We sell home exercise equipment online, and many of our customers are recovering the use of a hand after a stroke. We want a cordless, motor-driven exoskeleton glove for the left hand that bends and straightens the digits for them.

1. It moves four fingers and the thumb separately, from stretched slightly past straight to a closed fist.
2. One size fits fingers 50 to 65 mm round, thumbs 55 to 70 mm, palms 180 to 220 mm and wrists 150 to 200 mm. Poor fit is our main cause of returns.
3. Each digit is pulled with at least 2.4 N (0.24 kg), and never with more than 12 N by its own drive. Each driven joint turns at 19 degrees a second unloaded and withstands 0.61 N m. The wearer can set the force in visible steps.
4. A digit stays where it stops without using power. One key press stops everything, even if the controller hangs. The other hand can then free the wearer without tools.
5. The rigid body on the back of the hand, moving linkages apart, is at most 140 mm long and 100 mm wide, and stands at most 50 mm above the skin. The whole glove weighs at most 500 g.
6. It runs 2 hours on a charge and recharges from 5 V USB within 6 hours.
7. It is used in dry rooms. The fabric comes off for washing without loosening a drive.
8. It ships assembled by parcel post. A knocked linkage or a cramping hand must not break a drive.
9. We need 10,000 a year at a works cost of about 90 euros.
10. The maker moulds plastics and assembles by hand. The tooling budget covers at most 24 moulds, including any bought outside.

# The design

**Five drives on one hand**

The fingers set the layout. I place neighbouring drives 21.6 mm apart at the knuckles and fan them by 3 degrees. Each driven joint carries an arch that reaches over the knuckle. A return link hangs from the arch's tip and ends in a cradle strapped to the digit. On a worn glove the link swings freely at both ends, so it pulls along its own line, which passes through the arch's tip. The lever about the driven joint can therefore never exceed the distance to that tip: 96 mm on the middle finger, 92 on index and ring, 61 on little finger and thumb.

The worst need is 2.4 N x 96 mm = 0.23 N m, and the linkage's own weight adds about 0.02. I lay the linkage out for a straight finger, a stretched one and a tight fist. The arch has to swing from 100 degrees back to 45 degrees toward the palm, 145 in all. The thumb needs 125.

A lead screw pushing a crank is the first candidate. Over 145 degrees its ends lie only 17.5 degrees from dead centre, where the lever falls to 30 percent of its best. An 11 mm crank, about all that fits in the knuckle, would need 0.31 N m / 3.3 mm = 94 N there. Gears give the same torque throughout.

The motor cannot lie across the finger. A 12 x 10 mm gearmotor is 27 mm long to its terminals, and the pitch is 21.6. It lies along the digit, so the drive needs a right-angle stage. I choose a worm over bevel gears because it gives 20:1 in one step and resists being driven backwards. An 11-tooth pinion on a 34-tooth gear follows, for 61.8:1 in all.

**What each joint gets**

All five joints use the same drive. The motor gives 0.015 N m steadily and turns at 200 rpm unloaded. I estimate the train's efficiency at 0.33, most of the loss being in the worm. Steady torque is 0.015 x 61.8 x 0.33 = 0.31 N m. At the current limit, with 0.03 N m from the motor, it is 0.61. Unloaded speed is 200 x 6 / 61.8 = 19 degrees a second.

The cost aim settles the motor. Five coreless motors with planetary heads could use up most of 90 euros, so I take plain brushed N20 gearmotors without encoders.

A cramping hand can load a locked worm far beyond what the motor can. A tolerance ring between worm wheel and pinion slips at 0.3 N m, which is 0.3 x 34/11 = 0.93 N m at the arch. The worm's thrust is then 0.3 N m / 5 mm = 60 N. An MR95 ball bearing is meant to take it. Its static rating of 170 N is radial, though, and the usual thrust limit for so small a bearing is a quarter of that, 42 N. A stronger one must go in, or its maker approve the load, before release. A 4.5 mm nose supports the worm beyond the mesh, so the motor's shaft carries only torque.

The ring can slip, so the arch's angle must be read behind it. A ring magnet sits on the output gear and a two-axis Hall sensor in the gearbox's lid. The reading is absolute, so each wearer's limits survive a slip or standby, and no cable crosses a moving joint.

From the output gear a steel tang, 2 x 6.2 mm, passes through a slit into the arch. Sideways knocks govern it. With 10 N at the arch's tip, 71 mm beyond the screw hole, the tang sees 710 / 2.8 mm³, about 255 MPa, if it carries everything there. Hardened 42CrMo4 yields at 900 MPa or more, enough even if the hole's edge doubles the stress.

**Twenty-four moulds**

A linkage length for each digit would need two arch halves and a link five times over, which makes 27 moulds in all. Three lengths bring the total to 21: long for the middle finger, medium for index and ring, short for little finger and thumb.

The arches are glass-filled nylon, 9 mm wide and hollow. They are made as two halves because no core could be drawn out of a closed, curved hollow. Links and cradles are single nylon mouldings with slides for their pivot holes. The gearbox is split on its middle plane, so the seats of axles, bearing and motor all open toward the seam.

At 50,000 drives a year, the output gear is sintered and the pinion metal injection moulded. Both are hardened, and their bores are honed last. The worm is turned and case hardened. The bronze wheel is hobbed with a throat so that the worm bears along a line. Axles and hinge posts are cold headed.

**The back of the hand**

The motors' tails reach to about 56 mm from the housing's wrist end. The 68 mm 18650 cell cannot lie lengthwise in that space, so it lies across the hand, with the control board above it.

The ABS housing has 1.8 mm walls. Each gearbox stands on a foot and a heel. Three long screws between the necks draw base and cover together, so the closed box carries the drives' moments.

The thumb's axis is rolled 75 degrees from the fingers', so its drive sits in a pod on a wing of the brace. A 4 mm round cable with a free loop connects it. The other four drives plug into the board's edge.

The brace is 3 mm neoprene with polypropylene plates sewn on. Seven screws, reached from the skin side, hold the plates to housing and pod. None of them holds a drive.

Each digit has two silicone straps. Seven eyes at 3.9 mm give 23.4 mm of adjustment, and pulling the tail frees the strap from its hook. Palm, thumb and wrist close with hook and loop.

**Putting it together**

Worm and wheel are meshed first, because the throat admits the worm only from the rim. They go into one gearbox half together, and the other half closes over them. Arch, link and cradle follow. Four drives are screwed into the base, then come cell, board and plugs, with the cell's plug last. The cover has no leads. The finished housing slides onto the sewn brace from the fingers' end, and the thumb's pod, closed beforehand, is screwed to its wing after that.

**Check against the brief**

1. Separate motion from stretched to fist: the travel is there; comfort is to be tested on hands. The paths of thumb and index cross, as a pinch needs, so in a fist the thumb stands beside the fingers. How the controller keeps the two from colliding has to be worked out.
2. Fit: missed in a fist for nearly all fingers. The closures' ranges are met on paper, with fingers 46 to 70 mm, thumbs 52 to 76, palms 175 to 230 and wrists 140 to 210. In a fist I estimate 19.6 mm between cradle centres. The cradles are 18 mm wide but the straps bulge to 19.4, and a round finger of 65 mm girth is 20.7 mm across, 23.9 with its strap. The 19.6 mm leaves 16.4 for the finger itself, so by these figures those above about 51 mm round jam in a fist, which is to be tested. The drives must stand wider apart and fan less, as even parallel ones at 21.6 mm would jam; how far the 100 mm width allows it, and small hands bear it, has to be worked out.
3. Pull: met by calculation, 0.31 / 0.096 = 3.2 N at the longest lever, about 3 N after the linkage's weight. Speed is 19.4 degrees a second unloaded at the motor's nominal 200 rpm, and lower under load. Drag in the train can use up that 2 percent of margin, so it is to be measured; a slow drive needs a faster motor. The drive slips at 0.93 N m, but that it withstands 0.61 is not shown: teeth, worm bearing and the tang's seat have to be worked out. The 12 N ceiling is missed, as it relies on the controller holding 10 N through its current limits, to be tested. Should it fail, the motor bridges' own 0.61 N m puts 16.5 N on little finger and thumb at their shortest lever, 37 mm; their shunts must keep even the most efficient drive under 12 x 0.037 = 0.44 N m, set from torques measured at the arch, as the efficiency of 0.33 is an estimate. The other digits' caps have to be worked out. Nine lamps show the force level.
4. Holding without power: to be tested. The worm's lead angle is 4.8 degrees and greased steel on bronze has a friction angle of about 5, so holding also leans on friction in the bearings and the motor's gears. If a digit creeps, the worm needs a flatter lead. The power key clears a latch that cuts the motor supply without the controller, also to be tested. Freeing all five digits means opening ten straps with one hand, to be tested too.
5. Size: met, at 123 mm long, 90 wide and 43 above the skin. The thumb's pod sits on its wing beside the hand and is not counted. Mass is estimated at 448 g, to be weighed.
6. Running time: met on paper even if all five drives pull without a pause, and to be tested. The 3500 mAh cell holds 12.6 Wh, or 6.3 W for two hours. Five motors at steady load take 3.6 W and the electronics about 1.2 W, which leaves 1.5 W for converter losses. I estimate these at 0.9 W, for an efficiency of 85 percent. A 2600 mAh cell of the same size holds 9.4 Wh, or 4.7 W, and would leave nothing for them. A second cell would add 50 g and has no place. Charging at 0.8 A takes about 5 hours: met on paper. The controller keeps radio and force lamps off meanwhile, so that it takes at most 0.1 A instead of 0.3 and the total of 0.9 A keeps within the 1 A of USB socket and charge plug.
7. Washing: met; seven screws release the brace. How many washes their self-formed threads in the ABS survive is to be tested. The housing is unsealed, which suits dry rooms only.
8. Knocks and cramps: the ring limits the load on the drive to 0.93 N m, but whether teeth and worm bearing survive that has to be worked out. A cramping finger can feel up to 25 N before the ring slips. Whether patients may bear that is a question for the buyer, still open; if not, the ring must slip sooner. Parcel drops and sideways knocks, which the ring does not soften, are to be tested.
9. Cost: not costed; parts and hand assembly have to be priced before release. Brushed motors, one drive used five times and shared linkage lengths serve it.
10. Moulds: met, with 21 of 24: nine for arches and links, eleven for other plastics and silicone, one for the pinion. A tool for the bought grommet would make 22.

**Before release**

The model below still has the old shunts and drive spacing. Both hold up its release, the shunts for safety and the spacing before any mould is cut. So do the worm's bearing, until a stronger one is in or its maker approves the load, and the cost, until it is priced.

design.py (build123d, millimetres) builds the pieces and their assembly, and ends with product, the parts list, where each made piece names the folder of its shop programs. Its other words: bodies: what moves as one, the first standing still; joins: how the copies of a body hold; joints: a tree, each at 0 in the pose drawn; stops: copies that meet at the end of a range; couples: gears, screws, belts and cables; cables: drawn only; order: each copy with the way it comes from, and how far; show: about six seconds of the product at work; stands: false if it is held, hung or bolted down; bends: pressed aside as the other moves; in_place: wound, tied or threaded where it sits; yearly: how many are made in a year; spec: the ratings, loads, sizes and flows of such a product; drives: what moves each axis; tools: tool points with their payload. Part 1 of 3:

FILE: design.py
"""Hand rehabilitation exoskeleton, left hand: five worm-driven arches on a neoprene brace."""

import functools
import math
from bisect import bisect
from itertools import accumulate

from build123d import *


DRAFT = 1  # degrees on moulded faces
LEAD_IN = 0.3  # chamfer of bores, spigots and shaft ends
LOW = (Align.CENTER, Align.CENTER, Align.MIN)
HIGH = (Align.CENTER, Align.CENTER, Align.MAX)
ACROSS = Location(Plane.YZ)  # lays a section across X

# Main housing. X runs along the fingers, Y toward the little finger, Z out of the back of the hand; the seam is Z = 0.
WALL = 1.8
LENGTH, BASE_DEEP = 92, 12
FRONT_BOW, REAR_BOW = 110, 66  # radii of the two ends, seen from above
FRONT_EDGE, REAR_EDGE = 2.6, 7
FRONT_LEAN, REAR_LEAN = 2, 4
# x, half width, height, shoulder radius, crown radius, lean of the side wall
COVER_ROWS = [(-6, 33, 16.3, 11, 50, 33), (8, 38, 21.4, 14, 60, 31), (22, 41.8, 24.8, 14, 76, 27), (36, 44, 26.2, 12.5, 96, 22), (50, 44.7, 26.1, 10, 116, 16),
              (64, 44.8, 24.7, 8, 135, 11), (78, 44, 21.6, 6, 190, 7), (96, 42, 16.2, 4.5, 400, 4)]
BASE_SHOULDERS = [8.5, 8.5, 8, 6.5, 5, 4, 3.5, 3.2]
BASE_LEAN, BASE_CROWN, BASE_FLAT = 3, 9000, 0.4  # the sole is flattened by BASE_FLAT
SLOT_X, SLOT_PITCH, SLOT_COUNT, SLOT_L, SLOT_W = 61, 5.9, 9, 4.2, 1.4
DOT_CENTRE, DOT_ARC, DOT_STEP, DOT_COUNT, DOT_D = 25.5, 22.5, 14.5, 5, 2
KEYS = [(31, 0, 11.4), (37.7, 21, 9.2), (37.7, -21, 9.2), (24.2, 14.5, 9.2), (24.2, -14.5, 9.2)]  # x, y, diameter
KEY_GAP, KEY_PROUD = 0.2, 0.15
CASE_SCREWS = [(55.5, 37.2), (55.5, -37.2), (16, 26), (16, -26)]
CASE_SCREW_D, CASE_SCREW_L, CASE_SEAT = 2, 8, -2.5
# Long screws beside the necks draw base and cover together, so that the two clamp each drive and carry its moment as a closed box
FRONT_SCREW_X, FRONT_SCREW_L, FRONT_SUNK, TIE_LOW = 80, 18, 0.5, 8
CROSS_RIB_X, RIB_FAN_X, RIB_BOSS_X = 50, 108, 72.5  # the base's ribs: one across, and one between each two drives
PILOT = 0.8  # of a thread-forming screw's diameter
BOSS_D, PLATE_BOSS_D, TUBE_D, HEAD_ROOM = 4.6, 4.3, 6.8, 4.2
FLANGE_D, FLANGE_T, FLANGE_HEAD = 6, 0.4, 1.4  # washer heads of the foot and plate screws
CABLE_D, CABLE_ANGLE, USB_ANGLE = 4, -11, 10  # the outlets' places round the rear wall
GROMMET_NECK, GROMMET_D, GROMMET_LIP = 5.4, 7, 1.2
USB_W, USB_H, USB_L, USB_FLANGE = 8.94, 3.26, 7.5, (13, 6.4, 1.6)  # USB Type-C receptacle
CELL_X, CELL_D, CELL_L, CELL_RIB_Y, RIB_T = 36, 18.6, 68, 30.5, 1.1  # 18650 cell with its protection
CELL_PLAY, CELL_PAD = 0.4, (10, 40)  # foam tape under the cell takes up the play
BOARD_Z, BOARD_T = 13.6, 1.6
BOARD_SIDE = [(14, 16), (21, 28), (58, 28), (62, 34.5), (73, 34.5)]  # the radio's aerial stands out over the rear edge, 16 from the cell
BOARD_OUTLINE = BOARD_SIDE + [(x, -y) for x, y in BOARD_SIDE[::-1]]
BOARD_SCREWS, BOARD_HOLE, BOARD_SCREW_L = [(CROSS_RIB_X, 16), (CROSS_RIB_X, -16)], 2.2, 6
BOARD_RESTS, REST_D = [(19, 13), (19, -13)], 3  # the board stands on four posts of the base
POST_D, POST_CORE_D, POST_TAPER = 7.4, 5, 3.5  # the two that take its screws are hollow cones
LOCATOR_D, LOCATOR_L = 2, 1.4  # pegs of keypad and light guide, in the board
SWITCH_W, SWITCH_H = 5.2, 1.5
MAT_T, MAT_PINS = 1, [(34, 11), (34, -11)]  # of the keypad
SKIRT_OUT, SKIRT_T, SKIRT_TOP, PLUNGER_D, KEY_LIFT = 1.1, 0.7, 2.4, 3, 0.25  # a key stands KEY_LIFT over its switch, which travels 0.25
GUIDE_LIFT, GUIDE_T, GUIDE_SUNK, GUIDE_PLAY, GUIDE_PINS = 1.4, 1.4, 0.8, 0.15, [(54, 8), (54, -8)]  # light guide
MAT_SIDE = [(17.8, 19.5, 4), (32, 27.6, 4), (44, 27.6, 4), (44, 15, 2), (39, 11, 2)]  # x, y, corner radius
MAT_OUTLINE = [(x, -y, r) for x, y, r in MAT_SIDE] + MAT_SIDE[::-1]
GUIDE_FEET = [(x, side * y) for x, y in ((65.5, 20.6), (52, 11)) for side in (1, -1)]
GUIDE_LOCATORS = [(65.2, 23.6), (65.2, -23.6)]
BOARD_HOLES = BOARD_SCREWS + MAT_PINS + GUIDE_LOCATORS
PLATE_SCREW_L = 6
BOARD_TOP = BOARD_Z + BOARD_T
SLOTS = [(SLOT_X, (k - (SLOT_COUNT - 1) / 2) * SLOT_PITCH) for k in range(SLOT_COUNT)]
DOTS = [(DOT_CENTRE + DOT_ARC * math.cos(a := math.radians((k - (DOT_COUNT - 1) / 2) * DOT_STEP)), DOT_ARC * math.sin(a)) for k in range(DOT_COUNT)]
# JST SH and EH plugs under the board's edges: width, depth, height of the socket; the mouth's x, y and the way that it faces
SH5, SH4, EH3 = (7, 4.3, 2.9), (6, 4.3, 2.9), (10, 6, 3.8)
MOTOR_SOCKETS = [*[(72, y, 0) for y in (-29.7, -9.8, 9.8, 29.7)], (25.5, 27, 90)]
CHARGE_SOCKET, CELL_SOCKET = (25.5, -27, -90), (50, -28, -90)

# Thumb pod, in a frame like the housing's
POD_LENGTH, POD_DEEP, POD_EDGE, POD_BASE_EDGE = 59, 8, 2.4, 2.2
POD_ROWS = [(-1, 5.2, 5.6, 4.2, 9, 8), (2, 8.6, 9.6, 6.2, 11, 9), (7, 11.6, 14, 8, 14, 10), (15, 14.2, 18, 8.5, 18, 10), (26, 15.6, 20.8, 8.5, 24, 9),
            (38, 16, 22, 8, 30, 7), (50, 15.8, 22, 6.5, 40, 6), (63, 15, 21, 5, 60, 4)]
POD_SHOULDERS = [3.6, 4.4, 5, 5, 4.4, 3.8, 3.2, 2.8]
POD_AXLE = (79.5, 0, 5)
POD_SCREWS, POD_SCREW_Y = [(21.5, 7.6), (21.5, -7.6)], 10.2
POD_FRONT_SCREWS, POD_SCREW_L = [(46, POD_SCREW_Y), (46, -POD_SCREW_Y)], 12
POD_SUNK, POD_FOOT_D = 1.8, 7.6  # the thumb plate passes over these two, so their heads lie inside the sole, each under a conical foot of its tube
# The thumb plate is screwed on at the pod's nose and tail, so the pod's own box carries the drive's moment: 18 N between them at the rated torque
POD_PLATE_SCREWS = [(53, POD_SCREW_Y), (53, -POD_SCREW_Y), (13, 0)]
POD_AT, POD_TURNS = (81, 52, 80), (22, -19, 75)  # its axle, and its lean outward, lean toward the palm and roll

# Gearbox. X runs from the inner axle through the outer one, which is the origin; Y is the back, Z the side.
BOX_R, BOX_HALF, BOX_WALL, BOX_EDGE = 13.5, 8, 1.6, 1.4
BOX_TILT = 8  # toward the palm
NECK_X, NECK_TOP = -23.5, 8.6
AXLE_GAP, AXLE_D, AXLE_BORE = 13.5, 3, 3.05
AXLE_HEAD, AXLE_DOME, AXLE_SUNK = 6, 1.1, 0.5
CAP_D, CAP_L, CAP_HOLE = 1.8, 3.5, 4.3  # the knurled stem of an axle's second head
SLIT_W, SLIT_ENDS = 2.6, (-68, 121)
NECK_PLAY, WINDOW_X = 0.35, (-25.5, -12)  # beside the neck; sill and lintel bear on it
BOX_SCREWS, SMALL_SCREW_D, BOX_SCREW_L = [(-12, 8.7), (-31, 0.9)], 1.7, 10  # the second lies inside the housing
SMALL_HEAD_ROOM, SMALL_HEAD_SUNK = 3.5, 2
SLEEVE_X, SLEEVE_HALF, SLEEVE_WALL = -46, 7.6, 1.35
FOOT_X, FOOT_L, FOOT_DROP, FOOT_SOLE, FOOT_HALF = -42.5, 7.4, 11.2, 1, 4  # along the housing's floor
HEEL_X, HEEL_HALF = (-26, -18.5), 6  # a second sole, under the neck
NUT_AF, NUT_H, FOOT_SCREW_L = 4, 1.6, 5  # M2
# N20 gearmotor, 12 x 10, with a 3 mm D shaft
MOTOR_X, MOTOR_W, MOTOR_H, MOTOR_GEARS, MOTOR_CAN, MOTOR_BACK = -24.4, 12, 10, 9, 15, 27
SHAFT_D, SHAFT_FLAT, SHAFT_L = 3, 2.5, 10
# Worm stage 20 : 1 and spur stage 34 : 11. Teeth, axles and the worm's nose run in lithium grease. The bronze wheel is throated, so the hardened worm
# bears on it along a line across the face: 350 MPa at the rated torque and 500 at the current limit, were one tooth to carry it all
PRESSURE_ANGLE, BACKLASH, WORM_BACKLASH = 20, 0.05, 0.01
WORM_MODULE, WORM_D, WHEEL_TEETH, WHEEL_W = 0.5, 6, 20, 3
WHEEL_OUTSIDE, WHEEL_PLANES = 11.3, 5  # its diameter beside the throat; its teeth are lofted through so many planes
WORM_FRONT, WORM_THREAD, WORM_CHAMFER, WORM_RELIEF, WORM_COLLAR, WORM_JOURNAL = -11.1, 5.5, 0.8, 2, 1.1, 3.5
# The worm runs on both sides of its mesh: its nose takes 26 N at most, and the motor's shaft only torque
NOSE_D, NOSE_L, NOSE_PLAY, NOSE_SEAT_X, NOSE_SEAT_TOP = 4.5, 2.7, 0.1, (-10.9, -8.8), -6.4
BEARING_BORE, BEARING_D, BEARING_W, BEARING_LAND, BEARING_LIP_D, BEARING_LIP = 5, 9, 3, 6.2, 8, 1  # MR95ZZ, static rating 170 N for 60 N of thrust
RING_D, RING_T, RING_L, WHEEL_HUB_D, WHEEL_TOP = 5, 0.5, 4.4, 8, 3.5  # tolerance ring between pinion and wheel
WORM_BORE, WORM_CLEAR_BORE, WORM_CLEAR_DEEP = 3.05, 3.2, 6
SPUR_MODULE, PINION_TEETH, GEAR_TEETH, PINION_SHIFT = 0.6, 11, 34, 0.35
ROOT_FILLET = 0.2  # pinion and output gear are hardened, and their bores honed afterwards
GEAR_Z, GEAR_W, GEAR_SHOULDER_D, GEAR_HEX, PINION_FLANGE_D, PINION_FLANGE = -5.8, 3.3, 13, 7, 8.6, 0.8
END_PLAY, PRESS, SLIP, BOND = 0.15, 0.04, 0.12, 0.02  # SLIP: play of moulded and stamped fits; BOND: of a bonded turned seat
TANG_T, TANG_W, TANG_OFF, TANG_L, TANG_EYE, TANG_HOLE = 2, 6.2, -0.9, 27.5, 7.6, 2
KEEPER_BORE, KEEPER_D = 12.6, 15.5  # a collar in the lid keeps the tang's eye on the gear's shoulder
# The arch's own angle, behind the slip ring: a two-axis Hall sensor in the lid reads the direction of the field beside a ring magnet on the output gear
# (90 mT radial, 40 along the rim). It reads all round, so the magnet goes on at any angle, and zero and linearity are programmed at both ends of the slit
# and between them. The gear's play moves the reading by 1.2 deg at most, anywhere in the stroke
MAGNET_D, MAGNET_BORE, MAGNET_T = 12, 8, 3
SENSOR_L, SENSOR_T, SENSOR_W, SENSOR_LEG, SENSOR_PITCH = 5.7, 1.5, 5.3, 2, 1.27  # TO92UP, its legs cropped
SENSOR_Y, SENSOR_TOP, SENSOR_RIB, SENSOR_RIB_X, SENSOR_WAY_Y, SENSOR_WAY_TOP = 8.55, 6.6, 0.9, 1.7, 5.2, 5.5
HUB_TOP = TANG_T / 2 + MAGNET_T
WORM_Y = -(WORM_D + WORM_MODULE * WHEEL_TEETH) / 2
WORM_LEAD = math.pi * WORM_MODULE
WORM_TIP, WORM_ROOT = WORM_D / 2 + WORM_MODULE, WORM_D / 2 - 1.25 * WORM_MODULE
WHEEL_PITCH_R, THROAT_R = WORM_MODULE * WHEEL_TEETH / 2, WORM_D / 2 - WORM_MODULE
THROAT_HALF = math.sqrt(THROAT_R ** 2 - (WORM_Y + WHEEL_OUTSIDE / 2) ** 2)
LEAD_ANGLE = math.degrees(math.atan(WORM_MODULE / WORM_D))
SPUR_RATIO = GEAR_TEETH / PINION_TEETH
WORM_NOSE, COLLAR_X = WORM_FRONT + NOSE_L, WORM_FRONT - WORM_THREAD - WORM_RELIEF
JOURNAL_X = COLLAR_X - WORM_COLLAR
JOURNAL_D, WORM_TAIL = BEARING_BORE - BOND, JOURNAL_X - WORM_JOURNAL

# Arches, in the gearbox's frame: (straight to, radius) of the inner edge and of the back, and the hinge's angle round the inner edge
ARCHES = {"long": ((43, 50), (44, 62), 65), "medium": ((39, 50), (40, 62), 65), "short": ((30, 40), (32, 52), 44)}
ARCH_ROOT, ARCH_INNER, ARCH_BACK, ARCH_HALF = 15.2, -5.4, 4.6, 4.5
ARCH_BACK_EDGE, ARCH_INNER_EDGE, ARCH_WALL = 3.6, 1, 1.9
ARCH_SCREW_X, ARCH_SCREW_L, ARCH_HEAD_SUNK = 18.6, 7, 1.9
HINGE_IN, HINGE_HUB, HINGE_D, HINGE_PLAY, TIP_ANGLE = 1.8, 2.9, 2.5, 0.2, 62
PEG_D, PEG_L, PEG_SHARES = 1.8, 2, (0.1, 0.5, 0.88)

# Return links. The hinge is the origin, X continues the arch, Y is its back: the shank's start angle, radius and sweep
LINKS = {"long": (18, 76, 46), "medium": (18, 68, 44.5), "short": (7, 48, 55)}
SHANK_ROOT, SHANK_DEEP, SHANK_HALF, SHANK_EDGE, SHANK_WALL = (7.2, -9), 6.4, 3.9, 2.2, 1.7
HOOD_HALF, HOOD_WALL, HOOD_ROUND = 6.3, 1.4, 5
HOOD_LIP, HOOD_MID, HOOD_PEAK = (2, 13), (10, 12.4), (18.8, 8)
HOOD_HOLLOW, HOOD_THROAT, HOOD_CHIN, HOOD_FRONT, HOOD_FLOOR = (11.6, 0.4), (9.4, -7), (3.6, -7.4), -3.6, -3.2
HOOD_NECK = (5.5, -11.4)
HOOD_SILL = 0  # between the cheeks the floor begins under the post, clear of the arch however far the link folds
POST_HEAD, POST_HEAD_H, POST_SUNK = 3.8, 0.6, 0.6  # tapped post of the hinge
POST_THREAD, POST_PITCH, POST_SCREW_L, POST_TAPPED, POST_DRILLED, POST_SLOT = 1.6, 0.35, 3, 4, 5, (0.5, 0.35)
FORK_GAP, FORK_FLOOR, PIVOT_D = 3.3, 3.8, 2
PIVOT_L, PIVOT_KNURL = 7.4, 1.8
# The link opens until the hood's roof meets the arch's back. It folds until its cradle, tilted as on a stretched finger, lies on the knuckle block or the arch
LINK_OPEN, STRETCH_ROOT, STRETCH_TILT = 40, -90, 45
LINK_FOLDS = {"long": 34, "medium": 39, "short": 24}

# Cradles. The pivot is the origin, X runs along the finger, Z away from it
FINGER_Z, SADDLE_R, SADDLE_T, SADDLE_HALF, EAR_Z, EAR_T = -16.2, 9.4, 1.7, 9, -10.8, 2.6
RIM_W, RIM_H = 2.2, 1
STRAP_XS, STRAP_W, STRAP_T, RIB_H, RIB_PITCH = (4.5, -11.5), 12, 1.1, 0.5, 1.3
# A strap hangs by its head in a slot of one ear, and one of its seven eyes is buttoned over a hook on the other side
STRAP_Y, STRAP_PLAY, STRAP_HEAD, STRAP_TAB, TAB_R = 5.7, 0.1, 2, 9, 5
EYE_W, EYE_H, EYE_PITCH, EYES_EACH_WAY = 4.4, 2, 3 * RIB_PITCH, 3
HOOK_W, HOOK_T, HOOK_LIP, HOOK_RISE = 4, 1.6, 1.3, 1.8
LOOP_HALF, LOOP_KNEE, LOOP_HIP, LOOP_BEND = 8.1, -11.8, -15.8, 3  # the empty loop, as it hangs on its middle eye
FINGER_LOOP, THUMB_LOOP = -27, -30  # its lowest point: for fingers of 46 to 70 round, and for thumbs of 52 to 76
LUG_T, LUG_R, LUG_SLOPES = 3, 3, (66, 42)  # toward the hand and toward the fingertip
PAD_T, PAD_ARC = 1, 62
CRADLE_SWING = (-78, 54)  # from the link's line: a fist asks for -77, a straight finger for 42

# Digits: arch length, axle (x, y, z) in the housing, fan, and the angles of root, top hinge and cradle as they stand
PITCH, FAN, AXLE_Z = 21.6, 3, 1  # in a fist the fan leaves the cradles, 18 wide, 19.6 apart at the least
FINGERS = {"index": ("medium", (107, -1.5 * PITCH, AXLE_Z), -1.5 * FAN, (1.5, 3, 40)),
           "middle": ("long", (109.5, -0.5 * PITCH, AXLE_Z), -0.5 * FAN, (5, -7, 38)),
           "ring": ("medium", (109.5, 0.5 * PITCH, AXLE_Z), 0.5 * FAN, (5, -17, 30)),
           "little": ("short", (107, 1.5 * PITCH, AXLE_Z), 1.5 * FAN, (5.5, -9, 5))}
THUMB = ("short", POD_AXLE, 0, (-5, -9, 26))
# A finger in line with the housing asks for -64, the stretching exercise for -100 and a tight fist for 45; each wearer's limits are set within these, on the arch's sensor
ROOT_RANGES = {**dict.fromkeys(FINGERS, (-100, 45)), "thumb": (-100, 25)}
HAND = Plane((0, 0, 12), x_dir=(0, 0, 1), z_dir=(0, -1, 0)).location
UPRIGHT = Location(Plane((0, 0, 0), x_dir=(0, 0, 1), z_dir=(0, -1, 0)))
POD = Pos(POD_AT) * Rot(0, POD_TURNS[0], 0) * Rot(POD_TURNS[1], 0, 0) * Rot(0, 0, POD_TURNS[2]) * UPRIGHT * Pos(-Vector(POD_AXLE))


# Brace, laid flat: x along the fingers, y toward the little finger. Corners are (x, y
BRACE_T, PLATE_T, POD_PLATE_T, WEBBING_T = 3, 1.5, 2, 1.5
BRACE_OUTLINE = [(-2, 0, 60), (-2, 68, 8), (88, 74, 8), (95, 39, 2), (122, 56, 14), (141, 34, 22), (141, -38, 24), (120, -53, 20), (105, -54, 6),
                 (93, -43.5, 1), (94, -58, 6), (75, -77, 1.5), (84, -86, 10), (83, -108, 14), (60, -125, 14), (4, -76, 16), (-14.5, -38, 24)]
WEB_BEND, CUFF_BEND = ((95.5, -50.8), (-20, -16), -37, 8, 0), ((-15, 33), (96.6, 50), -82, 10, 0)
# The thumb's web seats the hand so that its knuckles lie 10 to 12 behind the axles, and the flap folds over them there:
# in the tightest fist the arches stay 3 clear of the folded flap
KNUCKLE_X, FLAP_FOLD_R, FLAP_DROOP = 97, 16, 18
FLAP_X = KNUCKLE_X + math.radians(FLAP_DROOP) * (FLAP_FOLD_R + BRACE_T / 2) / 2
FLAP_BEND = ((FLAP_X, 60), (FLAP_X, -60), -FLAP_DROOP, FLAP_FOLD_R, 0)
HEAD_HOLE = 7  # punched round the screws' washer heads, which lie below the skin side
# The plates are sewn to the brace, and come off with it by screws of their own, which hold no drive
PLATE_OUTLINE = [(11, -18, 5), (60, -36, 8), (77.5, -36, 6), (77.5, 36, 6), (60, 36, 8), (11, 18, 5)]
POD_PLATE_OUTLINE = [(7, -5, 4), (34, -13, 30), (POD_LENGTH, -14.5, 4), (POD_LENGTH, 14.5, 4), (34, 13, 30), (7, 5, 4)]
PLATE_HOLE = 3
# The palm strap is sewn on the web and crosses the palm, pile outward; the riveted tab's hooks close anywhere on it. It hangs at its slackest here:
# a hand of 230 round draws the two 30 further over each other, one of 175 by 85, and the strap's end then tucks under the cuff
PALM_STRAP_W, PALM_STRAP_AT, PALM_FOLD, PALM_Y, PALM_LENGTH = 25, (65, -49, -40), (28, -8, -110, 4), 50, 126  # its root; fold: station, skew, angle, radius
PALM_TAB_W, PALM_TAB_AT, PALM_TAB_L = 33, (69, 54.5, 95), 66
# The thumb band closes the wing round the thumb's base and holds the pod's nose down: it is sewn on at the plate's front end, and its hooks close anywhere on the palm strap
BAND_W, BAND_AT, BAND_STRAIGHT, BAND_TURN, BAND_END = 20, (56, 3, -90), 78, 48, 40
BAND_LANDING_X, BAND_SLOPE = 12, 30  # where it comes down on the palm, and how steeply
# The wrist strap tucks under the cuff, and the tab's hooks close anywhere on its pile or beyond it on the wing: no end hangs loose on wrists of 140 to 210
WRIST_STRAP_W, WRIST_STRAP_AT, WRIST_Y, WRIST_LENGTH = 35, (23, -58, -124), 56, 99
WRIST_SLANT = 8.5  # its sewn end passes the thumb plate's rear screw
WRIST_TAB_W, WRIST_TAB_AT, WRIST_TAB_L = 30, (25, 52, 107), 64
RIVET_D, RIVET_WALL, RIVET_HEAD, RIVET_ROLL, RIVET_GRIP, RIVET_HOLE = 3, 0.5, 4.5, 4.2, 4.2, 3.1  # DIN 7340, 3 x 0.5 x 6
RIVET_PITCH, RIVET_IN, WASHER = 10, 7, (3.2, 7, 0.5)
LINING_W, LINING_L, LINING_T = 14, 36, 2  # neoprene, sewn over the rivets' rolled ends on the skin side


def polar(r, angle, centre=(0, 0)):
    return centre[0] + r * math.cos(math.radians(angle)), centre[1] + r * math.sin(math.radians(angle))


def tan(angle):
    return math.tan(math.radians(angle))


def outline(*steps):
    """A flat face through points; a pair (middle, end) in place of a point is an arc."""
    with BuildSketch() as sketch:
        with BuildLine():
            here = steps[0]
            for step in (*steps[1:], steps[0]):
                if isinstance(step[0], tuple):
                    ThreePointArc(here, *step)
                    here = step[1]
                elif math.dist(here, step) > 1e-6:
                    Line(here, step)
                    here = step
        make_face()
    face = sketch.face()
    return face if face.normal_at().Z > 0 else -face


def rounded(corners):
    """A polygon whose corners (x, y, radius) are rounded."""
    with BuildSketch() as sketch:
        add(outline(*[c[:2] for c in corners]))
        for x, y, radius in corners:
            if radius:
                fillet(sketch.vertices().sort_by_distance((x, y, 0))[0], radius)
    face = sketch.face()
    return face if face.normal_at().Z > 0 else -face


def rectangle(x0, x1, y0, y1):
    return outline((x0, y0), (x1, y0), (x1, y1), (x0, y1))


def prism(face, z0, z1, draft=0.0):
    """The face raised from z0 to z1, narrowing toward z1 by the draft."""
    with BuildPart() as raised:
        extrude(face, abs(z1 - z0), dir=(0, 0, 1), taper=draft)
    solid = raised.solid()
    return Pos(0, 0, z0) * (solid if z1 > z0 else solid.mirror(Plane.XY))


def post(at, d, z0, z1, draft=DRAFT):
    """A round boss or core pin, d across at z0 and narrowing toward z1."""
    plane = Plane((at[0], at[1], z0), x_dir=(1, 0, 0), z_dir=(0, 0, z1 - z0))
    high = abs(z1 - z0)
    return Solid.make_cone(d / 2, d / 2 - high * tan(draft), high, plane) if draft else Solid.make_cylinder(d / 2, high, plane)


def lead_in(at, d, z, way):
    """The chamfer of a bore whose mouth lies at z, and which runs on up (way 1) or down (way -1)."""
    return post(at, d + 2 * LEAD_IN, z, z + way * (LEAD_IN + 0.1), 45)


def slab(z0, z1):
    return Solid.make_box(400, 400, abs(z1 - z0), Plane((-200, -200, min(z0, z1))))


def wedge(x0, half0, x1, half1):
    """A body between two planes that close in on Z = 0 along X."""
    return Rot(90, 0, 0) * prism(outline((x0, -half0), (x1, -half1), (x1, half1), (x0, half0)), -100, 100)


def turned(*steps):
    """A profile of (radius, z) turned about Z."""
    with BuildPart() as part:
        revolve(Plane.XZ * outline(*steps), Axis.Z)
    return part.solid()


def hexagon(af):
    return outline(*[polar(af / math.sqrt(3), 60 * k) for k in range(6)])


def teeth(module, count, shift=0.0):
    """An involute gear's outline, one tooth on +X."""
    pitch = module * count / 2
    base, tip, root = pitch * math.cos(math.radians(PRESSURE_ANGLE)), pitch + module * (1 + shift), pitch - module * (1.25 - shift)
    involute = lambda r: math.tan(a := math.acos(min(base / r, 1))) - a
    thick = module * (math.pi / 2 + 2 * shift * tan(PRESSURE_ANGLE)) - BACKLASH
    half = lambda r: math.degrees(thick / 2 / pitch + involute(pitch) - involute(r))
    low = max(base, root)
    mid, steps = (low + tip) / 2, []
    for k in range(count):
        at = lambda r, side: polar(r, 360 * k / count + side * half(r))
        steps += [at(root, -1), at(low, -1), (at(mid, -1), at(tip, -1)), at(tip, 1), (at(mid, 1), at(low, 1)), at(root, 1)]
    with BuildSketch() as gear:
        add(outline(*steps))
        fillet([v for v in gear.vertices() if math.hypot(v.X, v.Y) < root + 0.01], ROOT_FILLET)
    face = gear.face()
    return face if face.normal_at().Z > 0 else -face


# ---- Skins of the housing and the pod


def crown_section(x, half, high, shoulder, crown, lean):
    """One section of a shell: leaning sides, round shoulders and an arched crown, carried on a little below the seam."""
    y0, z0, t = half - shoulder / math.cos(math.radians(lean)), high - crown, tan(lean)
    a, b, c = 1 + t * t, y0 * t + z0, y0 * y0 + z0 * z0 - (crown - shoulder) ** 2
    z = (b + math.sqrt(b * b - a * c)) / a
    centre = (y0 - z * t, z)
    top = math.degrees(math.atan2(z - z0, centre[0]))
    foot, knee = Vector(half + 3 * t, -3), Vector(polar(shoulder, lean, centre))
    fine = [foot + (knee - foot) * (k / 40) for k in range(40)]
    fine += [Vector(polar(shoulder, lean + (top - lean) * k / 40, centre)) for k in range(40)]
    fine += [Vector(polar(crown, top + (90 - top) * k / 40, (0, z0))) for k in range(41)]
    run = [0, *accumulate((q - p).length for p, q in zip(fine, fine[1:]))]
    shares = [(1 - math.cos(math.pi * k / 18)) / 10 + 0.8 * k / 18 for k in range(19)]
    spots = [(min(bisect(run, s := run[-1] * share ** 1.3), len(run) - 1) - 1, s) for share in shares]
    side = [fine[i] + (fine[i + 1] - fine[i]) * ((s - run[i]) / (run[i + 1] - run[i])) for i, s in spots]
    points = [Vector(x, p.X, p.Y) for p in side] + [Vector(x, -p.X, p.Y) for p in side[-2::-1]]
    marks = [share ** 1.3 for share in shares]
    curve = Edge.make_spline(points, parameters=marks + [2 - m for m in marks[-2::-1]])
    return Wire([curve, Edge.make_line(points[-1], points[0])])


def shell_rows(rows, wall, shoulders=None, deep=0):
    """The rows of a cover, or with shoulders those of its base, taken in by the wall."""
    if shoulders:
        rows = [(r[0], r[1], deep + BASE_FLAT, s, BASE_CROWN, BASE_LEAN) for r, s in zip(rows, shoulders)]
    near = [(rows[max(k - 1, 0)], rows[min(k + 1, len(rows) - 1)]) for k in range(len(rows))]
    steep = lambda a, b, i: math.hypot(1, (b[i] - a[i]) / (b[0] - a[0]))
    return [(x, half - wall * steep(a, b, 1), high - wall * steep(a, b, 2), max(shoulder - wall * steep(a, b, 2), 1.2), crown - wall * steep(a, b, 2), lean)
            for (x, half, high, shoulder, crown, lean), (a, b) in zip(rows, near)]


@functools.cache
def housing_skin(side, wall=0.0):
    """The cover's (side 1) or the base's (side -1) body, or with a wall the room in it; both run on a little past the seam."""
    rows = shell_rows(COVER_ROWS, wall, BASE_SHOULDERS if side < 0 else None, BASE_DEEP)
    with BuildPart() as skin:
        add(Solid.make_loft([crown_section(*row) for row in rows]))
        for centre, bow, lean, edge, pick in ((LENGTH - FRONT_BOW, FRONT_BOW, FRONT_LEAN, FRONT_EDGE, -1), (REAR_BOW, REAR_BOW, REAR_LEAN, REAR_EDGE, 0)):
            end = Pos(centre, 0, 0) * Rot(0, 0, 90) * post((0, 0), 2 * (bow - wall + 5 * tan(lean)), -5, 35, lean)
            add(end.fuse(prism(rectangle(*((-20, 50) if pick else (50, 120)), -60, 60), -5, 35)), mode=Mode.INTERSECT)
            face = skin.faces().filter_by(GeomType.CONE).sort_by(Axis.X)[pick]
            fillet([e for e in face.edges() if e.bounding_box().max.Z > 0], edge - wall)
        if side < 0:
            add(slab(BASE_DEEP - wall, 40), mode=Mode.SUBTRACT)
    return skin.solid() if side > 0 else skin.solid().mirror(Plane.XY)


@functools.cache
def pod_skin(side, wall=0.0):
    """The same for the thumb pod, whose rear end is a dome with a small flat for the cable."""
    rows = shell_rows(POD_ROWS, wall, POD_SHOULDERS if side < 0 else None, POD_DEEP)
    with BuildPart() as skin:
        add(Solid.make_loft([crown_section(*row) for row in rows]))
        add(prism(rectangle(wall - 5 * tan(FRONT_LEAN), POD_LENGTH - wall + 5 * tan(FRONT_LEAN), -40, 40), -5, 30, FRONT_LEAN), mode=Mode.INTERSECT)
        radius = POD_EDGE - wall if side > 0 else max(POD_BASE_EDGE - 1.5 * wall, 0.4)
        fillet([e for e in skin.faces().sort_by(Axis.X)[-1].edges() if e.bounding_box().max.Z > 0], radius)
        if side < 0:
            add(slab(POD_DEEP - wall, 40), mode=Mode.SUBTRACT)
    return skin.solid() if side > 0 else skin.solid().mirror(Plane.XY)


# ---- Gearbox

FOOT = Rot(0, 0, BOX_TILT) * Pos(FOOT_X, -FOOT_DROP, 0)  # the middle of the foot's sole
SLEEVE_TOP, SLEEVE_LOW = WORM_Y + MOTOR_H / 2 + SLEEVE_WALL, WORM_Y - MOTOR_H / 2 - SLEEVE_WALL


def neck_tangent():
    """The angle round the head at which the neck's back touches it."""
    return math.degrees(math.atan2(NECK_TOP, NECK_X) - math.acos(BOX_R / math.hypot(NECK_X, NECK_TOP)))


def knuckle_outline(inset=0.0):
    """The round head and the neck, whose back is a tangent of the head."""
    r, touch = BOX_R - inset, neck_tangent()
    shoulder, rear = polar(r, touch), NECK_X + inset
    top = (rear, shoulder[1] + (shoulder[0] - rear) / tan(touch))
    if not inset:
        return outline((rear, -r), (0, -r), ((r, 0), shoulder), top)
    wall_x, wall_y = JOURNAL_X + BEARING_LIP, SLEEVE_TOP - 0.4
    return outline((wall_x, -r), (0, -r), ((r, 0), shoulder), top, (rear, wall_y), (wall_x - 1, wall_y), (wall_x, wall_y - 1))


def along_worm(shape):
    """Lays what is built about Z on the worm's axis."""
    return Pos(0, WORM_Y, 0) * Rot(0, 90, 0) * shape


def sensor_way():
    """The slot in the lid's rear wall through which the sensor's lead leaves."""
    return rectangle(NECK_X - 0.5, NECK_X + BOX_WALL + 0.5, SENSOR_WAY_Y - 0.6, SENSOR_WAY_Y + 0.6)


def gearbox_half(side):
    """The half on the +Z (side 1) or -Z side: shell, motor sleeve, foot and heel, both bearings of the worm and the bosses of both axles."""
    floor, axles = BOX_HALF - BOX_WALL, [(0, 0), (-AXLE_GAP, 0)]
    lug, lug_r = BOX_SCREWS[1], 2.9
    with BuildPart() as half:
        add(prism(knuckle_outline(), 0, BOX_HALF, DRAFT))
        fillet([e for e in half.faces().sort_by(Axis.Z)[-1].edges() if e.center().X > NECK_X + 1], BOX_EDGE)
        add(prism(outline((SLEEVE_X, SLEEVE_LOW), (NECK_X + 1.2, SLEEVE_LOW), (NECK_X + 1.2, SLEEVE_TOP), (lug[0] + lug_r, SLEEVE_TOP), (lug[0] + lug_r, lug[1]),
                          ((lug[0], lug[1] + lug_r), (lug[0] - lug_r, lug[1])), (lug[0] - lug_r, SLEEVE_TOP), (SLEEVE_X, SLEEVE_TOP)), 0, SLEEVE_HALF, DRAFT))
        add(FOOT * prism(rectangle(-FOOT_L / 2, FOOT_L / 2, 0, 4.2), 0, FOOT_HALF, DRAFT / 2))
        add(FOOT * prism(rectangle(HEEL_X[0] - FOOT_X, HEEL_X[1] - FOOT_X, 0, 1.4), 0, HEEL_HALF, DRAFT / 2))
        add(prism(knuckle_outline(BOX_WALL), 0, floor, DRAFT), mode=Mode.SUBTRACT)
        # bosses that hold the gears endwise, and the screw's boss
        for at, top in zip(axles, (HUB_TOP + 2 * END_PLAY, WHEEL_TOP + 2 * END_PLAY) if side > 0 else (-GEAR_Z + END_PLAY,) * 2):
            add(post(at, 6.4, floor + 0.2, top))
            add(lead_in(at, AXLE_BORE, top, 1), mode=Mode.SUBTRACT)
        add(post(BOX_SCREWS[0], 5, floor + 0.2, 0) & prism(knuckle_outline(BOX_WALL / 2), 0, BOX_HALF))
        if side > 0:
            # the collar over the tang's eye; the sensor stands in a seat of the floor, between the collar and two ribs
            eye, end, back = TANG_T / 2 + END_PLAY, (SENSOR_L + SLIP) / 2, SENSOR_Y + (SENSOR_T + SLIP) / 2
            add(post((0, 0), KEEPER_D, floor + 0.2, eye) - post((0, 0), KEEPER_BORE, floor + 0.3, 0, -DRAFT))
            add([prism(rectangle(x - SENSOR_RIB / 2, x + SENSOR_RIB / 2, back, BOX_R - BOX_WALL / 2), floor + 0.3, SENSOR_TOP - SENSOR_W * 0.7, DRAFT / 2) for x in (SENSOR_RIB_X, -SENSOR_RIB_X)])
            add([prism(rectangle(-end, end, 2 * SENSOR_Y - back, back), floor - 0.1, SENSOR_TOP), prism(sensor_way(), 0, SENSOR_WAY_TOP, DRAFT / 2)], mode=Mode.SUBTRACT)
        # bearing of the worm's nose, open toward the wheel
        add(prism(rectangle(*NOSE_SEAT_X, BOX_WALL / 2 - BOX_R, NOSE_SEAT_TOP), floor + 0.2, 0, DRAFT / 2))
        add(along_worm(post((0, 0), NOSE_D + NOSE_PLAY, WORM_FRONT, WORM_NOSE, 0)), mode=Mode.SUBTRACT)
        # pocket of the gearmotor: square round its gears, round round its can
        motor = rectangle(SLEEVE_X - 1, MOTOR_X + 0.05, WORM_Y - MOTOR_H / 2 - 0.09, WORM_Y + MOTOR_H / 2 + 0.09)
        can = along_worm(post((0, 0), MOTOR_W + SLIP, SLEEVE_X - 2, MOTOR_X, 0)).fuse(prism(rectangle(MOTOR_X - MOTOR_GEARS - 0.1, 0, -20, 0), -1, MOTOR_W / 2 + 0.1))
        add(prism(motor, 0, MOTOR_W / 2 + 0.2, DRAFT / 2) & can, mode=Mode.SUBTRACT)
        # seat of the worm's ball bearing, between two lips that bear on its outer ring
        add(along_worm(post((0, 0), BEARING_LIP_D, MOTOR_X - 1, JOURNAL_X + BEARING_LIP + 1, 0)), mode=Mode.SUBTRACT)
        add(along_worm(post((0, 0), BEARING_D + 0.05, JOURNAL_X - BEARING_W - SLIP / 2, JOURNAL_X + SLIP / 2, 0)), mode=Mode.SUBTRACT)
        # slit for the tang, whose ends are the arch's last stops
        first, last = SLIT_ENDS
        add(prism(outline(polar(9, first), polar(20, first), (polar(20, 30), polar(20, last)), polar(9, last), (polar(9, 30), polar(9, first))), -1, SLIT_W / 2), mode=Mode.SUBTRACT)
        # the foot's nut pocket and screw hole
        add(FOOT * Rot(-90, 0, 0) * Rot(0, 0, 90) * prism(hexagon(NUT_AF + SLIP), FOOT_SOLE, FOOT_SOLE + NUT_H + SLIP), mode=Mode.SUBTRACT)
        add(FOOT * Rot(-90, 0, 0) * post((0, 0), 2.2, -1, 3.6, 0), mode=Mode.SUBTRACT)
        for at in axles:
            add(post(at, AXLE_BORE, 0, BOX_HALF, 0), mode=Mode.SUBTRACT)
            add(post(at, AXLE_HEAD + 0.5, BOX_HALF - AXLE_SUNK, BOX_HALF + 1, 0), mode=Mode.SUBTRACT)
            add(lead_in(at, AXLE_BORE, BOX_HALF - AXLE_SUNK, -1), mode=Mode.SUBTRACT)
        for at in BOX_SCREWS:
            if side > 0:
                add(post(at, SMALL_SCREW_D + 0.25, 0, BOX_HALF, 0), mode=Mode.SUBTRACT)
                add(post(at, SMALL_HEAD_ROOM, BOX_HALF - SMALL_HEAD_SUNK, BOX_HALF + 1, 0), mode=Mode.SUBTRACT)
            else:
                add(post(at, PILOT * SMALL_SCREW_D, 0, floor - 0.4, 0), mode=Mode.SUBTRACT)
        if side < 0:
            mirror(about=Plane.XY, mode=Mode.REPLACE)
    return half.part


def make_gearbox_lid():
    return gearbox_half(1)


def make_gearbox_case():
    return gearbox_half(-1)


def dome():
    """Points of an axle's head that bears on z = 0: its rim, its edge, a point on its dome and its pole."""
    rise = AXLE_DOME - 0.3
    radius = (AXLE_HEAD ** 2 / 4 + rise ** 2) / (2 * rise)
    x, y = polar(radius, 82)
    return (AXLE_HEAD / 2, 0), (AXLE_HEAD / 2, 0.3), (x, AXLE_DOME - radius + y), (0, AXLE_DOME)


def shank_points(d, length):
    return [(0, -length), (d / 2 - LEAD_IN, -length), (d / 2, LEAD_IN - length), (d / 2, 0)]


AXLE_L = 2 * (BOX_HALF - AXLE_SUNK)


def make_axle():
    """A domed pin whose end is drilled for the cap."""
    rim, edge, crown, pole = dome()
    with BuildPart() as axle:
        add(turned(*shank_points(AXLE_D, AXLE_L), rim, edge, (crown, pole)))
        add(post((0, 0), CAP_D, -AXLE_L, CAP_HOLE - AXLE_L, 0), mode=Mode.SUBTRACT)
    return axle.part


def make_axle_cap():
    """The same dome on a knurled stem."""
    rim, edge, crown, pole = dome()
    with BuildPart() as cap:
        add(turned(*shank_points(CAP_D + PRESS, CAP_L), rim, edge, (crown, pole)))
    return cap.part


def d_bore(d, flat):
    """The section of a D shaft; the flat faces +Y."""
    y = flat - SHAFT_D / 2
    x = math.sqrt(d * d / 4 - y * y)
    return outline((-x, y), ((0, -d / 2), (x, y)))


def worm_profile():
    """(radius, z) of the worm's blank, from the nose to the tail."""
    c, nose, j, land, rear = 0.2, NOSE_D / 2, JOURNAL_D / 2, BEARING_LAND / 2, WORM_FRONT - WORM_THREAD
    return [(nose - c, WORM_NOSE), (nose, WORM_NOSE - c), (nose, WORM_FRONT), (WORM_TIP, WORM_FRONT - WORM_CHAMFER), (WORM_TIP, rear + WORM_CHAMFER), (nose, rear),
            (nose, COLLAR_X), (land, COLLAR_X), (land, JOURNAL_X), (j, JOURNAL_X), (j, WORM_TAIL + c), (j - c, WORM_TAIL)]


def worm_gap(r):
    """Half the width of the thread's groove at radius r."""
    return WORM_LEAD / 4 + WORM_BACKLASH / 2 + (r - WORM_D / 2) * tan(PRESSURE_ANGLE)


def make_worm():
    """Single start, right hand, about Z; a groove's middle crosses +X level with the inner axle."""
    out = WORM_TIP + 0.1
    groove = Plane.XZ * outline((WORM_ROOT, -worm_gap(WORM_ROOT)), (out, -worm_gap(out)), (out, worm_gap(out)), (WORM_ROOT, worm_gap(WORM_ROOT)))
    turn = Solid.sweep(groove, Wire([Edge.make_helix(WORM_LEAD, WORM_LEAD, WORM_D / 2)]), is_frenet=True)
    profile = worm_profile()
    with BuildPart() as thread:
        add(Rot(0, 0, 50) * turned((0, WORM_NOSE), *profile[:6], (0, profile[5][1])))
        for k in range(-3, 3):
            add(Pos(0, 0, k * WORM_LEAD - AXLE_GAP) * turn, mode=Mode.SUBTRACT)
    with BuildPart() as worm:
        add(thread.part)
        add(turned((0, profile[5][1]), *profile[5:], (0, WORM_TAIL)))
        add(prism(d_bore(WORM_BORE, SHAFT_FLAT + 0.03), WORM_TAIL, WORM_NOSE), mode=Mode.SUBTRACT)
        add(post((0, 0), WORM_CLEAR_BORE, WORM_NOSE, WORM_NOSE - WORM_CLEAR_DEEP, 0), mode=Mode.SUBTRACT)
        add(post((0, 0), WORM_BORE + 2 * LEAD_IN, WORM_TAIL, WORM_TAIL + 1, 45), mode=Mode.SUBTRACT)  # leads the shaft's flat in
    return worm.part


def wheel_flank(r, z, side):
    """The point of the wheel's flank that the hob's thread cuts with its radius r, in the plane z; the gap faces -Y."""
    y = math.sqrt(r * r - z * z)
    x = side * (WORM_LEAD / 4 + BACKLASH / 2 - (r - WORM_D / 2) * tan(PRESSURE_ANGLE)) + WORM_LEAD * math.atan2(z, y) / math.tau
    slope = -side * tan(PRESSURE_ANGLE) * y / r - WORM_LEAD * z / (math.tau * r * r)
    touch = (WORM_D / 2 - y) / slope  # there the flank's normal passes through the pitch point
    return polar(math.hypot(touch, WORM_Y + y), math.degrees(math.atan2(WORM_Y + y, touch) - (touch - x) / WHEEL_PITCH_R))


def wheel_gap(z):
    """The gap between two teeth in the plane z, from the root to beyond the rim."""
    inner, outer = WORM_TIP, math.hypot(THROAT_R - 0.1, 0.8 * z)
    left, right = [[wheel_flank(r, z, side) for r in (inner, (inner + outer) / 2, outer)] for side in (-1, 1)]
    root = [polar(WHEEL_PITCH_R - 1.25 * WORM_MODULE, math.degrees(math.atan2(flank[0][1], flank[0][0]))) for flank in (left, right)]
    return Pos(0, 0, z) * outline(root[0], left[0], (left[1], left[2]), right[2], (right[1], right[0]), root[1]).outer_wire()


def make_worm_wheel():
    """Throated, right hand: rim and flanks are hollowed to the worm."""
    face, rim, bore = WHEEL_W / 2, WHEEL_OUTSIDE / 2, RING_D / 2
    gap = Solid.make_loft([wheel_gap((face + 0.1) * (2 * k / (WHEEL_PLANES - 1) - 1)) for k in range(WHEEL_PLANES)])
    with BuildPart() as wheel:
        add(turned((bore, -face), (rim, -face), (rim, -THROAT_HALF), ((-WORM_Y - THROAT_R, 0), (rim, THROAT_HALF)), (rim, face), (WHEEL_HUB_D / 2, face), (WHEEL_HUB_D / 2, WHEEL_TOP), (bore, WHEEL_TOP)))
        add([Rot(0, 0, 360 * (k + 0.5) / WHEEL_TEETH) * gap for k in range(WHEEL_TEETH)], mode=Mode.SUBTRACT)
        add([post((0, 0), RING_D + 2 * RING_T, -WHEEL_W, WHEEL_TOP, 0), lead_in((0, 0), RING_D + 2 * RING_T, WHEEL_TOP, -1)], mode=Mode.SUBTRACT)
    return wheel.part


def make_pinion(bore=AXLE_BORE):
    flange, top = -WHEEL_W / 2 - PINION_FLANGE, WHEEL_TOP + END_PLAY
    with BuildPart() as pinion:
        add(prism(Rot(0, 0, 180 / PINION_TEETH) * teeth(SPUR_MODULE, PINION_TEETH, PINION_SHIFT), GEAR_Z, flange))
        add(post((0, 0), PINION_FLANGE_D, flange, -WHEEL_W / 2, 0))
        add(post((0, 0), RING_D, -WHEEL_W / 2, top - LEAD_IN, 0))
        add(post((0, 0), RING_D, top - LEAD_IN, top, 30))  # lead-in for the ring
        add([post((0, 0), bore, GEAR_Z - 1, top, 0), lead_in((0, 0), bore, GEAR_Z, 1)], mode=Mode.SUBTRACT)
    return pinion.part


def make_output_gear(bore=AXLE_BORE):
    """The hexagon drives the tang, and its corners centre the magnet."""
    top = HUB_TOP + END_PLAY
    with BuildPart() as gear:
        add(prism(teeth(SPUR_MODULE, GEAR_TEETH, -PINION_SHIFT), GEAR_Z, GEAR_Z + GEAR_W))
        add(post((0, 0), GEAR_SHOULDER_D + 0.4, GEAR_Z + GEAR_W, -TANG_T / 2, 8))  # the tang's shoulder
        add(prism(hexagon(GEAR_HEX - SLIP), -TANG_T / 2, top - LEAD_IN))
        add(prism(hexagon(GEAR_HEX - SLIP), top - LEAD_IN, top, 45))  # lead-in for the tang
        add(post((0, 0), bore, GEAR_Z - 1, top + 1, 0), mode=Mode.SUBTRACT)
        add(lead_in((0, 0), bore, GEAR_Z, 1), mode=Mode.SUBTRACT)
    return gear.part

def tang_corners():
    """A round eye, drawn as a square with full corners, that tapers into the blade."""
    eye, low, high = TANG_EYE, TANG_OFF - TANG_W / 2, TANG_OFF + TANG_W / 2
    knee = eye * tan(20)
    return [(-eye, -eye, eye - 0.05), (knee, -eye, eye - 0.05), (knee + (eye + low) / tan(40), low, 1), (TANG_L, low, 1.5), (TANG_L, high, 1.5),
            (knee + (eye - high) / tan(40), high, 2), (knee, eye, eye - 0.05), (-eye, eye, eye - 0.05)]


def tang_outline():
    return rounded(tang_corners())


def make_tang():
    with BuildPart() as tang:
        add(prism(tang_outline(), -TANG_T / 2, TANG_T / 2))
        add(prism(hexagon(GEAR_HEX), -TANG_T, TANG_T), mode=Mode.SUBTRACT)
        with Locations((ARCH_SCREW_X, TANG_OFF)):
            Hole(TANG_HOLE / 2)
    return tang.part


# ---- Arches


def arch_centres(size):
    (inner_x, inner_r), (back_x, back_r), _ = ARCHES[size]
    return (inner_x, ARCH_INNER - inner_r), (back_x, ARCH_BACK - back_r)


def hinge_of(size):
    """The top hinge's place, the direction of the back's normal there, and its distance from the back."""
    (_, inner_r), (_, back_r), angle = ARCHES[size]
    inner, back = arch_centres(size)
    at = polar(inner_r + HINGE_IN, 90 - angle, inner)
    return at, math.degrees(math.atan2(at[1] - back[1], at[0] - back[0])), back_r - math.dist(at, back)


def hinge_place(size):
    at, normal, _ = hinge_of(size)
    return Pos(*at) * Rot(0, 0, normal - 90)


def arch_band(size, start, inset, short):
    """Steps round the arch's side from x = start to `short` degrees before the hinge, taken in by inset: the inner edge's, then the back's."""
    (inner_x, inner_r), (back_x, back_r), angle = ARCHES[size]
    inner, back = arch_centres(size)
    low, high = 90 - angle + short, hinge_of(size)[1] + short
    return ([(start, ARCH_INNER + inset), (inner_x, ARCH_INNER + inset), (polar(inner_r + inset, (90 + low) / 2, inner), polar(inner_r + inset, low, inner))],
            [polar(back_r - inset, high, back), (polar(back_r - inset, (90 + high) / 2, back), (back_x, ARCH_BACK - inset)), (start, ARCH_BACK - inset)])


def arch_pegs(size):
    (_, inner_r), _, angle = ARCHES[size]
    return [polar(inner_r + 4.7, 90 - share * angle, arch_centres(size)[0]) for share in PEG_SHARES]


def arch_half(size, side):
    """A hollow half shell; the +Z half has the pegs and takes the screw's head."""
    hinge, normal, reach = hinge_of(size)
    inner_r, (inner, _) = ARCHES[size][0][1], arch_centres(size)
    low, high = arch_band(size, ARCH_ROOT, 0, 0)
    tip = normal - 90 + TIP_ANGLE  # the tip is a sector about the hinge, which the hood slides over
    with BuildPart() as half:
        add(prism(outline(*low, polar(reach, tip, hinge), (polar(reach, (tip + normal) / 2, hinge), high[0]), *high[1:]), 0, ARCH_HALF, DRAFT))
        for is_back, radius in ((True, ARCH_BACK_EDGE), (False, ARCH_INNER_EDGE)):
            rim = [e for e in half.faces().sort_by(Axis.Z)[-1].edges() if e.length > 15]
            fillet([e for e in rim if (math.dist(tuple(e @ 0.5)[:2], inner) > inner_r + 4 if e.geom_type != GeomType.LINE else (e @ 0.5).Y > -2) == is_back], radius)
        add(post(hinge, 2 * HINGE_HUB, 0, ARCH_HALF))
        low, high = arch_band(size, TANG_L + ARCH_WALL, ARCH_WALL, 4.5)
        hollow = prism(outline(*low, *high), 0, ARCH_HALF - ARCH_WALL, 15)
        add(hollow.cut(*[post(at, PEG_D + 2.4, 0, ARCH_HALF, -DRAFT) for at in arch_pegs(size)]), mode=Mode.SUBTRACT)
        add(prism(rectangle(ARCH_ROOT - 1, TANG_L + 0.3, TANG_OFF - (TANG_W + SLIP) / 2, TANG_OFF + (TANG_W + SLIP) / 2), -1, (TANG_T + SLIP) / 2), mode=Mode.SUBTRACT)
        add([post(hinge, HINGE_D + HINGE_PLAY, 0, ARCH_HALF, 0), lead_in(hinge, HINGE_D + HINGE_PLAY, ARCH_HALF, -1)], mode=Mode.SUBTRACT)
        screw = (ARCH_SCREW_X, TANG_OFF)
        if side > 0:
            add(post(screw, SMALL_SCREW_D + 0.25, 0, ARCH_HALF, 0), mode=Mode.SUBTRACT)
            add(post(screw, SMALL_HEAD_ROOM, ARCH_HALF - ARCH_HEAD_SUNK, ARCH_HALF + 1, 0), mode=Mode.SUBTRACT)
            add([turned((0, 0), (PEG_D / 2, 0), (PEG_D / 2, LEAD_IN - PEG_L), (PEG_D / 2 - LEAD_IN, -PEG_L), (0, -PEG_L)).moved(Pos(*at)) for at in arch_pegs(size)])
        else:
            add(post(screw, PILOT * SMALL_SCREW_D, 0, ARCH_HALF, 0), mode=Mode.SUBTRACT)
            add([post(at, PEG_D + SLIP, 0, PEG_L + 0.5, 0) for at in arch_pegs(size)], mode=Mode.SUBTRACT)
            mirror(about=Plane.XY, mode=Mode.REPLACE)
    return half.part


def make_long_arch_lid():
    return arch_half("long", 1)


def make_long_arch_case():
    return arch_half("long", -1)


def make_medium_arch_lid():
    return arch_half("medium", 1)


def make_medium_arch_case():
    return arch_half("medium", -1)


def make_short_arch_lid():
    return arch_half("short", 1)


def make_short_arch_case():
    return arch_half("short", -1)


# ---- Return links


def shank_centre(size):
    start, radius, _ = LINKS[size]
    return polar(-radius, start, SHANK_ROOT)


def pivot_place(size):
    """The cradle's pivot; Y points back up the shank."""
    start, radius, sweep = LINKS[size]
    return Pos(*polar(radius, start - sweep, shank_centre(size))) * Rot(0, 0, start - sweep)


def shank_ring(size, corners, before, after):
    """A section of (offset from the shank's middle, z, corner radius) turned along the shank, running on by `before` and `after` mm."""
    start, radius, sweep = LINKS[size]
    before, after = math.degrees(before / radius), math.degrees(after / radius)
    with BuildPart() as ring:
        revolve(Plane.XZ * rounded([(radius + r, z, corner) for r, z, corner in corners]), Axis.Z, sweep + before + after)
    return Pos(*shank_centre(size)) * Rot(0, 0, start - sweep - after) * ring.solid()


def hood_bar(wall):
    """The hood's round-roofed body, taken in by wall, narrowing away from the arch."""
    half = HOOD_HALF - wall
    roof = Edge.make_three_point_arc(HOOD_LIP, HOOD_MID, HOOD_PEAK)
    centre, radius = tuple(roof.arc_center)[:2], roof.radius - wall * 1.2
    lip = polar(radius, 88, centre)
    with BuildPart() as bar:
        add(prism(outline((-12, -12), (24, -12), polar(radius, 52, centre), (polar(radius, 70, centre), lip), (-12, lip[1] + (lip[0] + 12) * tan(2))), -8, 8))
        add(wedge(-13, half + (HOOD_FRONT + 13) * tan(0.6), 30, half + (HOOD_FRONT - 30) * tan(0.6)), mode=Mode.INTERSECT)
        fillet([e for e in bar.edges() if (e @ 0.5).Y > 7 and abs((e @ 0).Z - (e @ 1).Z) < 1], HOOD_ROUND - wall * 0.8)
    return bar.solid()


def hood_pocket(wall=HOOD_WALL):
    """The room for the arch's tip; with less than the hood's wall, a body that ends within that wall."""
    grow = HOOD_WALL - wall
    mouth = (-11, HOOD_CHIN[1]), (HOOD_SILL + grow, HOOD_CHIN[1]), (HOOD_SILL + grow, HOOD_FLOOR - grow - 0.05)
    side = outline(*mouth, (6 + grow, HOOD_FLOOR - grow + 0.05), (10.4 + grow, 1.6 - grow), (16 + grow, 7.2 - grow), (16 + grow, 16), (-11, 16))
    return hood_bar(wall) & prism(side, -8, 8)


def fork_wedge(size):
    """The gap between the fork's cheeks, drafted toward the arch."""
    at = pivot_place(size).position
    return wedge(at.X - 20, FORK_GAP / 2 + 20 * tan(0.6), at.X + 20, FORK_GAP / 2 - 20 * tan(0.6))


def fork_slot(size):
    return (pivot_place(size) * prism(rectangle(-8, 8, -7, FORK_FLOOR), -3, 3)) & fork_wedge(size)


def shank_channel(size, grow=0.0):
    half, deep = SHANK_HALF - SHANK_WALL + grow, SHANK_DEEP / 2
    ring = shank_ring(size, [(-deep - 2, -half - 0.1, 0), (deep - 1.9 + grow, -half + 0.3, 0.8), (deep - 1.9 + grow, half - 0.3, 0.8), (-deep - 2, half + 0.1, 0)], 8, 0)
    end = pivot_place(size).position
    return ring & prism(outline((-30, -7 + grow), (20, -8.8 + grow), (20, end.Y + 7.5 - grow), (-30, end.Y + 5.5 - grow)), -5, 5)


HOOD_FACE = [(HOOD_LIP[0] + 0.9, 15), (HOOD_FRONT, 0), (HOOD_FRONT, HOOD_FLOOR - 0.2), (HOOD_FRONT + 0.8, HOOD_FLOOR - 1.3), (0.5, HOOD_FLOOR - 1.7), HOOD_CHIN, HOOD_NECK]


@functools.cache
def hood():
    """The round-roofed body, scooped out at the back and necked down to the shank."""
    scoop = Edge.make_three_point_arc(HOOD_THROAT, HOOD_HOLLOW, (HOOD_PEAK[0], HOOD_PEAK[1] - 2.2))
    r, side = scoop.radius, HOOD_HALF + 0.3
    neck = ACROSS * prism(outline((HOOD_FLOOR + 0.6, side), ((-7.6, 4.9), (HOOD_NECK[1] - 0.5, SHANK_HALF - 0.5)), (HOOD_NECK[1] - 0.5, 9), (HOOD_FLOOR + 0.6, 9)), -10, 25).rotate(Axis.X, 0.6)
    with BuildPart() as body:
        add(hood_bar(0))
        add(prism(outline(*HOOD_FACE, (HOOD_PEAK[0], HOOD_NECK[1]), (HOOD_PEAK[0], 15)), -8, 8), mode=Mode.INTERSECT)
        add(Pos(scoop.arc_center) * turned((0, -side), (r + 2.2, -side), ((r + 0.6, 1.35 - side), (r, 3.4 - side)), (r, side - 3.4), ((r + 0.6, side - 1.35), (r + 2.2, side)), (0, side)), mode=Mode.SUBTRACT)
        add([neck, neck.mirror(Plane.XY)], mode=Mode.SUBTRACT)
    return body.solid()


def return_link(size):
    """Hood, channel-section shank and fork in one moulding, drawn along X."""
    deep = SHANK_DEEP / 2
    with BuildPart() as link:
        add(shank_ring(size, [(-deep, -SHANK_HALF, 0), (deep, 0.3 - SHANK_HALF, SHANK_EDGE), (deep, SHANK_HALF - 0.3, SHANK_EDGE), (-deep, SHANK_HALF, 0)], 4, deep + 1))
        add(pivot_place(size) * prism(outline((-6, 0), (-deep - 0.1, 0), ((0, -deep), (deep + 0.1, 0)), (6, 0), (6, -8), (-6, -8)), -5, 5), mode=Mode.SUBTRACT)
        add(hood())
        add([hood_pocket(), shank_channel(size), fork_slot(size)], mode=Mode.SUBTRACT)
        add(post((0, 0), HINGE_D + SLIP, -8, 8, 0), mode=Mode.SUBTRACT)
        add([post((0, 0), POST_HEAD + 0.3, side * (HOOD_HALF - POST_SUNK), side * 8, 0) for side in (1, -1)], mode=Mode.SUBTRACT)
        add(pivot_place(size) * post((0, 0), PIVOT_D - PRESS, -5, 5, 0), mode=Mode.SUBTRACT)
    return link.part


def make_long_link():
    return return_link("long")


def make_medium_link():
    return return_link("medium")


def make_short_link():
    return return_link("short")


POST_GRIP = HOOD_HALF - POST_SUNK


def post_points():
    """The hinge post's profile; its head bears on z = 0."""
    return [*shank_points(HINGE_D, 2 * POST_GRIP + SLIP), (POST_HEAD / 2, 0), (POST_HEAD / 2, 0.25), (POST_HEAD / 2 - 0.5, POST_HEAD_H), (0, POST_HEAD_H)]
